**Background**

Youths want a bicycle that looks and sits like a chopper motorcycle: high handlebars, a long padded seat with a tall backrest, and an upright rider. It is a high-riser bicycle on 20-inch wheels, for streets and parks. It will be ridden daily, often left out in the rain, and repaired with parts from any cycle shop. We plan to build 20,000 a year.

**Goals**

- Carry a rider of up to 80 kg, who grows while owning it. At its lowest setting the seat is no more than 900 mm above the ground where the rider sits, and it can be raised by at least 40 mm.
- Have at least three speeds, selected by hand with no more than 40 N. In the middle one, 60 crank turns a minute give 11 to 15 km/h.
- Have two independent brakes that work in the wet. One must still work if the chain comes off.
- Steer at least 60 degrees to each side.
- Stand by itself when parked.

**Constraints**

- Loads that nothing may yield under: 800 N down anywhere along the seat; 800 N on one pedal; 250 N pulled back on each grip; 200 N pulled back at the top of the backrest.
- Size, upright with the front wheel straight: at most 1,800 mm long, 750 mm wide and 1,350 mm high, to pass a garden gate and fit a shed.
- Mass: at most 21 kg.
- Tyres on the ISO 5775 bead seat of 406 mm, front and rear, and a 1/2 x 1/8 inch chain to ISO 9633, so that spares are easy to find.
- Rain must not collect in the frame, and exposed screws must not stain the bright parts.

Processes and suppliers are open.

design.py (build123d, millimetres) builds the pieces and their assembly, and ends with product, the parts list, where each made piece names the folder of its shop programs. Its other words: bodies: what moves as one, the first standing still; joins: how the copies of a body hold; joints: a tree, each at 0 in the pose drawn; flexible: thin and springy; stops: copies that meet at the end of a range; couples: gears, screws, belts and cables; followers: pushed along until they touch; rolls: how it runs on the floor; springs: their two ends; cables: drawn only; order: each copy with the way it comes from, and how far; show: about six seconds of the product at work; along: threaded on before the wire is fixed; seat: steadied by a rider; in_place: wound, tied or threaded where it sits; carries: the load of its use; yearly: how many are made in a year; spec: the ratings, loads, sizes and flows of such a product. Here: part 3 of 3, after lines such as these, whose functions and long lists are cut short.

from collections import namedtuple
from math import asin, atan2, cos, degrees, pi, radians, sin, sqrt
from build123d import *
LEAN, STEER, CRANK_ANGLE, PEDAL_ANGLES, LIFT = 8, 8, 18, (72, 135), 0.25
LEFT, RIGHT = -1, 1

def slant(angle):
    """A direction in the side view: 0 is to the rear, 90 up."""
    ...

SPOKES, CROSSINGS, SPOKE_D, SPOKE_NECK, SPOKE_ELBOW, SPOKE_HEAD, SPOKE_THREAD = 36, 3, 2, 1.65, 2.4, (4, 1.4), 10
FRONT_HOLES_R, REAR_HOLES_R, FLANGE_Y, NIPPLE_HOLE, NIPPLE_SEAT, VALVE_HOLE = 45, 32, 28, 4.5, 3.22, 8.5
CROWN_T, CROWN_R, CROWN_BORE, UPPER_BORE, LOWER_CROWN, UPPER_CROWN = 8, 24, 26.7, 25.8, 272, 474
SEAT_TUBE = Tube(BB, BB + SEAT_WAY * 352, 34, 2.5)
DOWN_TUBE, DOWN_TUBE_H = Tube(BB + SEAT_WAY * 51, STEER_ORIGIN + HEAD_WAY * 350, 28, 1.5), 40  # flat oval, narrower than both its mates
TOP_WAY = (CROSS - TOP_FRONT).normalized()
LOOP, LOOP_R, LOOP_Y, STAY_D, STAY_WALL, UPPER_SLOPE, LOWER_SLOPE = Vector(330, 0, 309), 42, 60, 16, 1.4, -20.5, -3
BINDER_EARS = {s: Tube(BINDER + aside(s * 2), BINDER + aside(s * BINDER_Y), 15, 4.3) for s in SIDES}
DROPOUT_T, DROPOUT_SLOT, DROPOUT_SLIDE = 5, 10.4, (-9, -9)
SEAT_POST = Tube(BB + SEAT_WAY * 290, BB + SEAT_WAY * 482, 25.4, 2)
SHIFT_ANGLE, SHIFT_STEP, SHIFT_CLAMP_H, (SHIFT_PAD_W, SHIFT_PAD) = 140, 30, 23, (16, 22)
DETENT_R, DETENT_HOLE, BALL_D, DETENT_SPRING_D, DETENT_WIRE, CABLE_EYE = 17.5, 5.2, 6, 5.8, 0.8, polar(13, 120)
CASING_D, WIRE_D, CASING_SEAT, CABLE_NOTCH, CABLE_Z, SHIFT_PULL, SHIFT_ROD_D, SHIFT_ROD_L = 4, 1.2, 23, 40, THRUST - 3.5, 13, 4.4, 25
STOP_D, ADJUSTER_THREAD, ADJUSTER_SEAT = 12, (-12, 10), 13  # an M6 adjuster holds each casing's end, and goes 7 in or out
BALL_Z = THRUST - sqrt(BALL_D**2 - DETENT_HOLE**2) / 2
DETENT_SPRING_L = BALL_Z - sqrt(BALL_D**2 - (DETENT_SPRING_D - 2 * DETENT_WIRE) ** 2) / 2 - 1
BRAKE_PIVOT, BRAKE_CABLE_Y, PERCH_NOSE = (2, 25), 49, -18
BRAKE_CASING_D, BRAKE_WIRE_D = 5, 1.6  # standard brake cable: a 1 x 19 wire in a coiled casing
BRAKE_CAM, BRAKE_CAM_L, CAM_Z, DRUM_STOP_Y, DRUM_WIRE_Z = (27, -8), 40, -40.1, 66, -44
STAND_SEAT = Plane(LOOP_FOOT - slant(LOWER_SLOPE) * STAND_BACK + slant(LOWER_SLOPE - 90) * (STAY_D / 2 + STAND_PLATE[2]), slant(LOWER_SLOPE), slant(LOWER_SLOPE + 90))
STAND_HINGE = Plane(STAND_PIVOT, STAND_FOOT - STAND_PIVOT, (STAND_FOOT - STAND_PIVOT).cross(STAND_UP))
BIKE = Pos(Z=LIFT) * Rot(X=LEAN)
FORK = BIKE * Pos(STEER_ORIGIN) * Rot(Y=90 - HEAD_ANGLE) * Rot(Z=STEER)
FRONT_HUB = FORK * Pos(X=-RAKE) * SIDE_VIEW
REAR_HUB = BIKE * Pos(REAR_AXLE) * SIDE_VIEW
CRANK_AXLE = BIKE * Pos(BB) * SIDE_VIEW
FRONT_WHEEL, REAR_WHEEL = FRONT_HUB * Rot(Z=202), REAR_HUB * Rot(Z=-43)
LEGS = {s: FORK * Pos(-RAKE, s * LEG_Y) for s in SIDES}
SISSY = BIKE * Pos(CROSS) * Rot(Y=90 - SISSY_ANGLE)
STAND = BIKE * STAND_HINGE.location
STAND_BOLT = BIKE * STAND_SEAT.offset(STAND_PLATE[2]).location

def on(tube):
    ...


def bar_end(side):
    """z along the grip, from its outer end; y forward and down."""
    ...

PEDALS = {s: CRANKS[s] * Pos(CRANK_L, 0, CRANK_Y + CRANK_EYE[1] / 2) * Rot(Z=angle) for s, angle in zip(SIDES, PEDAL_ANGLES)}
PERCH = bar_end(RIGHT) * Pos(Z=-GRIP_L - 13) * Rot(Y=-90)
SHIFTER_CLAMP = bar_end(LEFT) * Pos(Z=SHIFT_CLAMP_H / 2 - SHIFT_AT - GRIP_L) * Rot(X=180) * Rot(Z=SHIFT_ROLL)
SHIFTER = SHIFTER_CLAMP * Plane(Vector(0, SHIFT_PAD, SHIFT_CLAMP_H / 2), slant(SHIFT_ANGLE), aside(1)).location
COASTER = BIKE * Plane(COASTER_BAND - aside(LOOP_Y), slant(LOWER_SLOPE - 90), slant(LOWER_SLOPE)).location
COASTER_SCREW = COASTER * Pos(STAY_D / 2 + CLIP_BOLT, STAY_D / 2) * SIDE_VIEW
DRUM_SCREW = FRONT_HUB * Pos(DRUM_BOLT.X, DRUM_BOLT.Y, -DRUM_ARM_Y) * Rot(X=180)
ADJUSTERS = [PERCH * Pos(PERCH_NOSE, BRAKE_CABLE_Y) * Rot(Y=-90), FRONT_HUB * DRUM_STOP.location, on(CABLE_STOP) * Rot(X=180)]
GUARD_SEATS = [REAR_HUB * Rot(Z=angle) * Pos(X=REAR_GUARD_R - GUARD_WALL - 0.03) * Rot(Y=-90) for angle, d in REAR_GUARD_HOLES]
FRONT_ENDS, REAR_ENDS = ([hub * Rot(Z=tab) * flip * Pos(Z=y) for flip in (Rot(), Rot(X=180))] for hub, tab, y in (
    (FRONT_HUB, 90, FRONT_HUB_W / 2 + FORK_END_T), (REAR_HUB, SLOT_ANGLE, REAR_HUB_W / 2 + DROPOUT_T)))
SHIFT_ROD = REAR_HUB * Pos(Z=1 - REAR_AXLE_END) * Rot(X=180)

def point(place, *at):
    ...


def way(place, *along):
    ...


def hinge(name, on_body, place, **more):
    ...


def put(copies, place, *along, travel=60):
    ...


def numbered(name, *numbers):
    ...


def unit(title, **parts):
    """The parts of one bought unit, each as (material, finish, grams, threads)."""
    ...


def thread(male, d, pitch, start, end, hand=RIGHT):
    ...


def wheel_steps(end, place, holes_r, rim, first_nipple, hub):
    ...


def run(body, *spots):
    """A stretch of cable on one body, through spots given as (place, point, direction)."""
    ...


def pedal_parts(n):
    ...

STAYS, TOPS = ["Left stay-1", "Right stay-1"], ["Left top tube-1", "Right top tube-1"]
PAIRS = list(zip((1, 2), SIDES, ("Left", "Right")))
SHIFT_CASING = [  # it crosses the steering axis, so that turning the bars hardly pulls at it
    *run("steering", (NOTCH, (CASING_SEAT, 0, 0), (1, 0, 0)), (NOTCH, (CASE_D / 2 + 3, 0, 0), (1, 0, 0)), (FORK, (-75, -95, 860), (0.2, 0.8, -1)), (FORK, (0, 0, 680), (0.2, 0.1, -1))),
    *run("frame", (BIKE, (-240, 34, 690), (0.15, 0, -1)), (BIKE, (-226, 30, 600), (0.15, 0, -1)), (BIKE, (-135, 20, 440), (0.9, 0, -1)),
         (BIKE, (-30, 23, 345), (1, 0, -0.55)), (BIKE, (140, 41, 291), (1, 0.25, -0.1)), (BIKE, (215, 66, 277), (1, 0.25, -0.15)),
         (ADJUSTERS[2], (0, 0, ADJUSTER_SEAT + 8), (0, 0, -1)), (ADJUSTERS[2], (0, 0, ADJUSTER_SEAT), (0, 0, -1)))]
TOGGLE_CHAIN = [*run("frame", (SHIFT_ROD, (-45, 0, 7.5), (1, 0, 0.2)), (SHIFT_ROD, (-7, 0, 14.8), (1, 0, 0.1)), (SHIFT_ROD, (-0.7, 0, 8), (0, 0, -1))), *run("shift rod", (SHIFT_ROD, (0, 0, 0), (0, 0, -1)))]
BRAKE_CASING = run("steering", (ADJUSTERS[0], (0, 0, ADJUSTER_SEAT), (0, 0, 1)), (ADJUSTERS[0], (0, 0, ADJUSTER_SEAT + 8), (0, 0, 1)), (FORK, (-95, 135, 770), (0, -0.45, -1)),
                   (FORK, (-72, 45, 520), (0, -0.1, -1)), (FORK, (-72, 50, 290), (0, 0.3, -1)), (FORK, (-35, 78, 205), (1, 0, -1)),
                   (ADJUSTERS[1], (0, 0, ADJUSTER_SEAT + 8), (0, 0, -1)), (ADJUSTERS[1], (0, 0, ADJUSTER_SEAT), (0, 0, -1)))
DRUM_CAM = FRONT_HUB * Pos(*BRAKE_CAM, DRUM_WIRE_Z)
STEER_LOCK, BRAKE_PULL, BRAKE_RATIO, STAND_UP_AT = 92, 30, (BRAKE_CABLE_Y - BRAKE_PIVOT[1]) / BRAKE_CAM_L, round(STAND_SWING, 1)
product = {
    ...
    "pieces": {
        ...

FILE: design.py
        **unit("brake lever with clamp, 22.2", Brake_perch=("aluminium", "chrome", 45, thread(False, 6, 1, *[[x, BRAKE_CABLE_Y, 0] for x in (PERCH_NOSE, -6)])), Brake_lever=("aluminium", "chrome", 35)),
        **unit("sprung centre kickstand for 20-inch wheels", Stand_body=("aluminium", "aluminium", 110, thread(False, 10, 1.5, *[point(STAND_HINGE.location.inverse() * STAND_SEAT.location, 0, 0, z) for z in (0, -16)])), Stand_leg=("steel", "chrome", 140)),
        **unit("large washer 6.4 x 18 x 1.6, ISO 7093", Large_washer=("steel", "zinc steel", 2.8)),
        **unit("wedge lock washer pair M10, wide, 10.7 x 21 x 2.5, DIN 25201", Wedge_lock_washer=("steel", "zinc steel", 4.5)),
        **unit("serrated lock washer M5, 5.3 x 10 x 0.6, DIN 6798 A, A2", Serrated_lock_washer=("stainless steel 304", "stainless steel", 0.3)),
        **unit("tube end plug or cap, plug for tube dia. 34 x 2", Tube_plug=("polyethylene", "black plastic", 5)),
        "Coaster clip": {"bought": "brake arm clip, 16 mm", "material": "steel", "finish": "zinc steel", "grams": 8, "flexible": True},

        "Wave washer": {"bought": "wave spring washer 10 x 16 x 0.2, for 10 mm shaft, 30 N", "material": "spring steel", "finish": "bright steel", "grams": 0.187, "flexible": True},
        # screws in tapped holes are set with thread-locking compound
        **{name: {"bought": size, "finish": "zinc steel"} for name, size in {
            "Screw M6": "ISO7380 M6x12", "Stand bolt": "ISO4017 M10x25", "Mudguard screw": "TAPPING 4.8x9.5",
            "Nut M5": "ISO7040 M5", "Nut M6": "ISO7040 M6", "Seat nut": "ISO7040 M8", "Axle nut": "ISO4032 M10x1", "Detent ball": "BALL 6"}.items()},
        # A2-70, as they lie on bright parts in the rain
        **{name: {"bought": size, "finish": "stainless steel"} for name, size in {
            "Clamp screw": "ISO4762 M6x16", "Long screw": "ISO7380 M6x35", "Seat bolt": "ISO4017 M8x40", "Short screw": "ISO7380 M5x12", "Bracket screw": "ISO7380 M5x30", "Pivot screw": "ISO7380 M6x25"}.items()},
    },
    "bodies": {
        "frame": ["Shell-1"],
        "steering": ["Lower crown-1", "Upper crown-1", "Steerer-1", "Crown race-1", "Adjusting race-1", "Head locknut-1", "Left handlebar-1", "Right handlebar-1", "Brake perch-1",
                     "Front axle-1", "Drum lug-1", "Clamp screw-2", "Nut M6-5", "Shifter clamp-1", "Clamp screw-1", "Shifter case-1", "Detent spring-1", "Wave washer-1", "Shifter cover-1", "Pivot screw-1", "Front mudguard-1", "Large washer-1", "Screw M6-2", *numbered("Long screw", *range(4, 10)),
                     *[f"{name}-{n}" for name in ("Fork leg", "Fork end", "Fork spring", "Bar clamp", "Grip", "Grip collar", "Grip cap", "Safety washer", "Axle nut", "Cable adjuster") for n in (1, 2)]],
        "front wheel": ["Front hub-1", "Rim-1", "Front tyre-1", *numbered("Front spoke", *range(1, SPOKES + 1)), *numbered("Nipple", *range(1, SPOKES + 1))],
        "rear wheel": ["Rear hub-1", "Sprocket-1", "Rim-2", "Rear tyre-1", *numbered("Rear spoke", *range(1, SPOKES + 1)), *numbered("Nipple", *range(SPOKES + 1, 2 * SPOKES + 1))],
        "crank": ["Crank-1", "Fixed cone-1", "Adjusting cone-1", "Key washer-1", "Crank locknut-1", "Chainring-1", "Left pedal spindle-1", "Right pedal spindle-1"],
        "left pedal": pedal_parts(1),
        "right pedal": pedal_parts(2),
        "brake lever": ["Brake lever-1"],
        "brake cam": ["Brake cam-1"],
        "shifter": ["Shifter lever-1", "Shifter knob-1"],
        "detent": ["Detent ball-1"],
        "shift rod": ["Shift rod-1"],
        "stand": ["Stand leg-1"],
    },
    "joins": [
        # frame, fork and post head: arc-welded in jigs; seat lug: spot-welded
        *[[a, b, "weld"] for a, mates in {
            "Seat tube-1": ["Shell-1", "Seat sleeve-1", "Down tube-1", "Rear guard post-1", *STAYS, *TOPS], "Seat sleeve-1": numbered("Binder ear", 1, 2),
            "Head tube-1": ["Down tube-1", *TOPS], "Down tube-1": ["Front guard post-1"], "Shell-1": STAYS, "Top bridge-1": TOPS,
            "Cross tube-1": [*TOPS, *numbered("Strut", 1, 2), *numbered("Spigot", 1, 2)], "Upper bridge-1": STAYS, "Lower bridge-1": STAYS, "Stand plate-1": STAYS,
            "Left stay-1": ["Strut-1", "Dropout-1"], "Right stay-1": ["Strut-2", "Dropout-2", "Cable stop-1"],
            "Lower crown-1": ["Steerer-1", *numbered("Fork leg", 1, 2)], "Fork leg-1": ["Fork end-1"], "Fork leg-2": ["Fork end-2", "Drum lug-1"],
            "Seat post-1": ["Post head-1"], "Seat pan-1": ["Seat lug-1"]}.items() for b in mates],
        *[[f"{cup}-1", "Head tube-1", "press"] for cup in ("Lower head cup", "Upper head cup")],
        ["Crown race-1", "Steerer-1", "press"], *[[plug, "Cross tube-1", "press"] for plug in numbered("Tube plug", 1, 2)], ["Shifter knob-1", "Shifter lever-1", "glue"],
        *[join for n, s, side in PAIRS for join in (
            [f"Crank cup-{n}", "Shell-1", "press"], [f"Bar clamp-{n}", f"Fork leg-{n}", "clamp"], [f"Fork leg-{n}", f"{side} handlebar-1", "clamp"],
            [f"Grip-{n}", f"{side} handlebar-1", "press"], [f"Grip collar-{n}", f"Grip-{n}", "press"], [f"Grip cap-{n}", f"Grip-{n}", "press"])],
        ["Seat sleeve-1", "Seat post-1", "clamp"], ["Seat clamp-1", "Post head-1", "clamp"], ["Shifter clamp-1", "Left handlebar-1", "clamp"],
        ["Brake perch-1", "Right handlebar-1", "clamp"], ["Coaster clip-1", "Left stay-1", "clamp"],
        ["Seat pad-1", "Seat pan-1", "glue"],
    ],
    "joints": [
        hinge("steering", "frame", FORK, range=[-STEER_LOCK - STEER, STEER_LOCK - STEER], holds_by="hand"),
        hinge("front wheel", "steering", FRONT_HUB),
        hinge("rear wheel", "frame", REAR_HUB),
        hinge("crank", "frame", CRANK_AXLE, after={"stand": STAND_UP_AT}),
        hinge("left pedal", "crank", PEDALS[LEFT]),
        hinge("right pedal", "crank", PEDALS[RIGHT]),
        hinge("brake lever", "steering", PERCH * Pos(*BRAKE_PIVOT) * Rot(X=180), range=[0, BRAKE_PULL], holds_by="hand"),
        hinge("brake cam", "steering", DRUM_CAM, range=[0, BRAKE_RATIO * BRAKE_PULL]),
        hinge("shifter", "steering", SHIFTER * Rot(X=180), range=[0, 2 * SHIFT_STEP], holds_by=["Detent ball-1", "Shifter lever-1"]),
        {**hinge("detent", "steering", SHIFTER * Pos(-DETENT_R, 0, BALL_Z)), "type": "slide", "range": [-1.7, 0]},
        {**hinge("shift rod", "frame", SHIFT_ROD), "type": "slide", "range": [-SHIFT_PULL, 0]},
        hinge("stand", "frame", STAND, range=[0, STAND_UP_AT], holds_by=["Stand leg-1", "Stand body-1"], lifted=True),
    ],
    "stops": [{"joint": "shifter", "at": at, "between": ["Shifter lever-1", "Shifter case-1"]} for at in (0, 2 * SHIFT_STEP)],
    "couples": [
        {"follows": "rear wheel", "drive": "crank", "between": ["Sprocket-1", "Chainring-1"], "belt": "Chain-1"},  # second gear; first is 0.75 of it and third 1.33
        {"follows": "brake cam", "drive": "brake lever", "ratio": BRAKE_RATIO, "cable": True},
        {"follows": "shift rod", "drive": "shifter", "ratio": -SHIFT_PULL / (2 * SHIFT_STEP), "cable": True},
    ],
    "followers": [{"joint": "detent", "between": ["Detent ball-1", "Shifter lever-1"], "toward": 1}],
    # the fork is rigid: its springs are trim, pressed between the two crowns
    "springs": [*[{"copy": f"Fork spring-{n}", "from": ["steering", point(LEGS[s], 0, 0, LOWER_CROWN + CROWN_T)], "to": ["steering", point(LEGS[s], 0, 0, UPPER_CROWN)]} for n, s, side in PAIRS],
                {"copy": "Detent spring-1", "from": ["steering", point(SHIFTER, -DETENT_R, 0, 1)], "to": ["detent", point(SHIFTER, -DETENT_R, 0, 1 + DETENT_SPRING_L)]}],
    "rolls": {"along": [-1, 0, 0], "wheels": [["front wheel", "Front tyre-1"], ["rear wheel", "Rear tyre-1"]], "driven_by": "rear wheel"},
    "cables": [
        {"d": BRAKE_CASING_D, "finish": "grey plastic", "through": BRAKE_CASING},
        {"d": BRAKE_WIRE_D, "finish": "steel", "through": [  # from its nipple in the lever to the pinch bolt on the cam
            *run("brake lever", (PERCH, (0, BRAKE_CABLE_Y, 0), (-1, 0, 0))), *BRAKE_CASING, *run("brake cam", (DRUM_CAM, (BRAKE_CAM_L, 0, 0), (0, -1, 0)))]},
        {"d": CASING_D, "finish": "black plastic", "through": SHIFT_CASING},
        {"d": WIRE_D, "finish": "steel", "through": [  # its nipple hangs in the lever's eye, and its other end is screwed to the toggle chain
            *run("shifter", (SHIFTER, (CABLE_EYE.X, CABLE_EYE.Y, CABLE_Z), (1, 0.15, 0))), *SHIFT_CASING, *run("frame", (ADJUSTERS[2], (0, 0, ADJUSTER_THREAD[0]), (0, 0, -1))), *TOGGLE_CHAIN]},
        {"d": 3, "finish": "steel", "through": TOGGLE_CHAIN},
    ],
    "order": [
        {"put": ["Shell-1"]},
        put("Seat tube-1", on(SEAT_TUBE), 0, 0, 1), put("Seat sleeve-1", on(SEAT_TUBE), 0, 0, 1),
        *[put(f"Binder ear-{n}", on(BINDER_EARS[s]), 1, 0, 0.3) for n, s, side in PAIRS],
        put("Down tube-1", on(DOWN_TUBE), 0, 0, 1), put("Head tube-1", on(DOWN_TUBE), 0, 0, 1),
        *[put(f"{side} stay-1", BIKE, 1, 0.2 * s, 0) for n, s, side in PAIRS],
        *[{"put": [name], "path": [way(BIKE, *slant(slope) * 70), way(BIKE, *slant(slope + 90 * up) * 40)]} for name, slope, up in (("Upper bridge-1", UPPER_SLOPE, 1), ("Lower bridge-1", LOWER_SLOPE, -1))],
        put("Stand plate-1", BIKE, 0, 0, -1), put("Dropout-1, Dropout-2", BIKE, 1, 0, -0.3),
        *[put(f"{side} top tube-1", BIKE, 0.3, s, 0) for n, s, side in PAIRS],
        put("Cross tube-1", BIKE, *TOP_WAY),
        *[put(f"Strut-{n}", BIKE, 0, s, 0) for n, s, side in PAIRS],
        put("Spigot-1, Spigot-2", SISSY, 0, 0, 1), put("Top bridge-1", BIKE, 0.1, 0, 1, travel=25), put("Rear guard post-1, Front guard post-1, Cable stop-1", BIKE, 0, 1, 0),
        put("Stand body-1, Stand leg-1", BIKE, 0, 0, -1), *[{"put": [name], "path": [way(STAND_BOLT, 0, 0, 60), way(BIKE, 0, -120, 0)]} for name in ("Wedge lock washer-1", "Stand bolt-1")],
        *[put(f"Tube plug-{n}", BIKE, 0, s, 0, travel=25) for n, s, side in PAIRS],
        {"group": "fork", "steps": [{"put": ["Lower crown-1"]}, put("Steerer-1", FORK, 0, 0, 1), put("Fork leg-1, Fork leg-2", FORK, 0, 0, 1, travel=280), put("Fork end-1, Fork end-2", FORK, 0, 0, -1),
                                   put("Drum lug-1", FORK, 1, 0, 0), put("Crown race-1", FORK, 0, 0, 1, travel=240)]},
        # the crown race is pressed on with the lower crown on the anvil, and the cups into the empty head tube
        put("Lower head cup-1", FORK, 0, 0, -1), put("Upper head cup-1", FORK, 0, 0, 1), put("@fork", FORK, 0, 0, -1, travel=260), put("Adjusting race-1", FORK, 0, 0, 1),
        put("Fork spring-1, Fork spring-2", FORK, 0, 0, 1, travel=250), put("Upper crown-1", FORK, 0, 0, 1), put("Head locknut-1", FORK, 0, 0, 1),
        *[put(f"Crank cup-{n}", BIKE, 0, s, 0) for n, s, side in PAIRS],
        # the rings go on over the left arm; the crank is fed through the cups from the right, left arm first, and swung round its bend on the way
        {"group": "chainset", "steps": [{"put": ["Crank-1"]}, *[{"put": [name], "along": "Crank-1"} for name in ("Chainring-1", "Fixed cone-1")]]},
        put("@chainset", BIKE, 0, 1, 0, travel=200), *[{"put": [name], "along": "Crank-1"} for name in ("Adjusting cone-1", "Key washer-1", "Crank locknut-1")],
        put("Front mudguard-1", FORK, 0, 0, -1, travel=300), put("Large washer-1", FORK, 0, 0, -1), put("Screw M6-2", FORK, 0, 0, -1),
        {"put": ["Rear mudguard-1"], "path": [way(BIKE, 60, 0, -60), way(BIKE, 400, 0, -100)]},
        *[put(f"Mudguard screw-{n}", place, 0, 0, 1) for n, place in enumerate(GUARD_SEATS, 1)],
        # the spokes are threaded through the flanges, and the tyres levered over the rims
        {"group": "front wheel", "steps": wheel_steps("Front", FRONT_WHEEL, FRONT_HOLES_R, "Rim-1", 1, ["Front hub-1", "Front axle-1", "Brake cam-1"])},
        {"group": "rear wheel", "steps": wheel_steps("Rear", REAR_WHEEL, REAR_HOLES_R, "Rim-2", SPOKES + 1, ["Rear hub-1", "Rear axle-1", "Sprocket-1", "Shift rod-1"])},
        put("@front wheel", FORK, 0, 0, -1, travel=300),
        {"put": ["@rear wheel"], "path": [way(BIKE, DROPOUT_SLIDE[0], 0, DROPOUT_SLIDE[1]), way(BIKE, 0, 0, -40), way(BIKE, 200, 0, -300)]},
        {"put": ["Chain-1"], "in_place": "threaded"},
        *[put(name, place, 0, 0, 1) for place, *names in zip(FRONT_ENDS + REAR_ENDS, numbered("Safety washer", 1, 2) + numbered("Non-turn washer", 1, 2), [*numbered("Axle nut", 1, 2, 3), "Guide nut-1"]) for name in names],
        put("Coaster clip-1", COASTER, -0.3, -1, 0), put("Screw M6-1", COASTER_SCREW, 0, 0, 1, travel=20), put("Nut M6-4", COASTER_SCREW, 0, 0, -1, travel=10),

        put("Clamp screw-2", DRUM_SCREW, 0, 0, 1, travel=30), put("Nut M6-5", DRUM_SCREW, 0, 0, -1, travel=10),
        put("Chain guard-1", BIKE, 0, 0.1, 1, travel=30), put("Short screw-3, Short screw-4", BIKE, 0, 1, 0),
        *[put(", ".join([f"{side} pedal spindle-1", *pedal_parts(n)]), BIKE, 0, s, 0) for n, s, side in PAIRS],

        put("Bar clamp-1, Bar clamp-2", FORK, 0, 0, 1), put("Left handlebar-1, Right handlebar-1", FORK, 0, 0, 1, travel=110),
        put("Long screw-4, Long screw-5", FORK, 0, -1, 0), put("Long screw-6, Long screw-7", FORK, 0, 1, 0), put("Long screw-8, Long screw-9", FORK, 0, 0, 1, travel=40),
        put("Brake perch-1, Brake lever-1", bar_end(RIGHT), 0, 0, 1, travel=180),
        {"group": "shifter", "steps": [{"put": ["Shifter clamp-1"]}, *[put(f"{name}-1", SHIFTER, 0, 0, 1) for name in (
            "Shifter case", "Detent spring", "Detent ball", "Shifter lever", "Wave washer", "Shifter cover", "Pivot screw")], put("Shifter knob-1", SHIFTER, 1, 0, 0)]},
        put("@shifter", bar_end(LEFT), 0, 0, 1, travel=200), put("Clamp screw-1", SHIFTER_CLAMP, 0, -1, 0),
        *[put(f"{name}-{n}", bar_end(s), 0, 0, 1, travel=160) for n, s, side in PAIRS for name in ("Grip collar", "Grip", "Grip cap")],
        *[put(f"Cable adjuster-{n}", place, 0, 0, 1, travel=15) for n, place in enumerate(ADJUSTERS, 1)],
        {"group": "post", "steps": [{"put": ["Seat post-1"]}, put("Post head-1", on(SEAT_POST), 0, 0, 1)]},
        put("@post", on(SEAT_POST), 0, 0, 1, travel=130), put("Long screw-1", BIKE, 0, -1, 0), put("Nut M6-1", BIKE, 0, 1, 0), put("Seat clamp-1", on(SEAT_POST), 0, 0, 1),
        put("Sissy bar-1", SISSY, 0, 0, 1), *[put(f"{name}-{n}", BIKE, 0, s, 0) for n, s, side in PAIRS for name in ("Serrated lock washer", "Short screw")],
        *[step for n, s, side in PAIRS for step in (put(f"Seat bracket-{n}", BIKE, -1, 0, 0), put(f"Bracket screw-{2 * n - 1}, Bracket screw-{2 * n}", BIKE, 0, s, 0),
                                                    put(f"Nut M5-{2 * n - 1}, Nut M5-{2 * n}", BIKE, 0, -s, 0, travel=15))],
        {"group": "seat", "steps": [{"put": ["Seat pan-1"]}, put("Seat lug-1", BIKE, 0, 0, -1), put("Seat pad-1", BIKE, 0, 0, 1, travel=120)]},
        put("@seat", BIKE, 0, 0, 1, travel=80), put("Seat bolt-1", BIKE, 0, -1, 0), put("Seat nut-1", BIKE, 0, 1, 0),
        *[step for n, s, side in PAIRS for step in (put(f"Seat bush-{n}", BIKE, 0, s, 0), put(f"Long screw-{n + 1}", BIKE, 0, s, 0), put(f"Nut M6-{n + 1}", BIKE, 0, -s, 0, travel=15))],
    ],
    "show": [
        {"move": {"stand": STAND_UP_AT, "steering": -STEER, "left pedal": -90, "right pedal": 63}, "seconds": 0.8},
        {"move": {"shifter": SHIFT_STEP}, "seconds": 0.6},
        {"move": {"crank": 360, "left pedal": -450, "right pedal": 423}, "seconds": 3, "steady": True},
        {"move": {"brake lever": BRAKE_PULL, "shifter": 2 * SHIFT_STEP}, "seconds": 0.6},
        {"move": {"brake lever": 0, "steering": -35}, "seconds": 1},
    ],
    "carries": [{"on": ["Seat pad-1"], "newtons": 800}],
    "seat": "Seat pad-1",
    "spec": {"size": [1620, None, 1207], "grams": 19000,
             "loads": [{"on": "Left pedal spindle-1", "newtons": 800}, {"on": "Grip-1", "newtons": 250, "way": [1, 0, 0]}, {"on": "Sissy bar-1", "newtons": 200, "way": [1, 0, 0]}]},
}
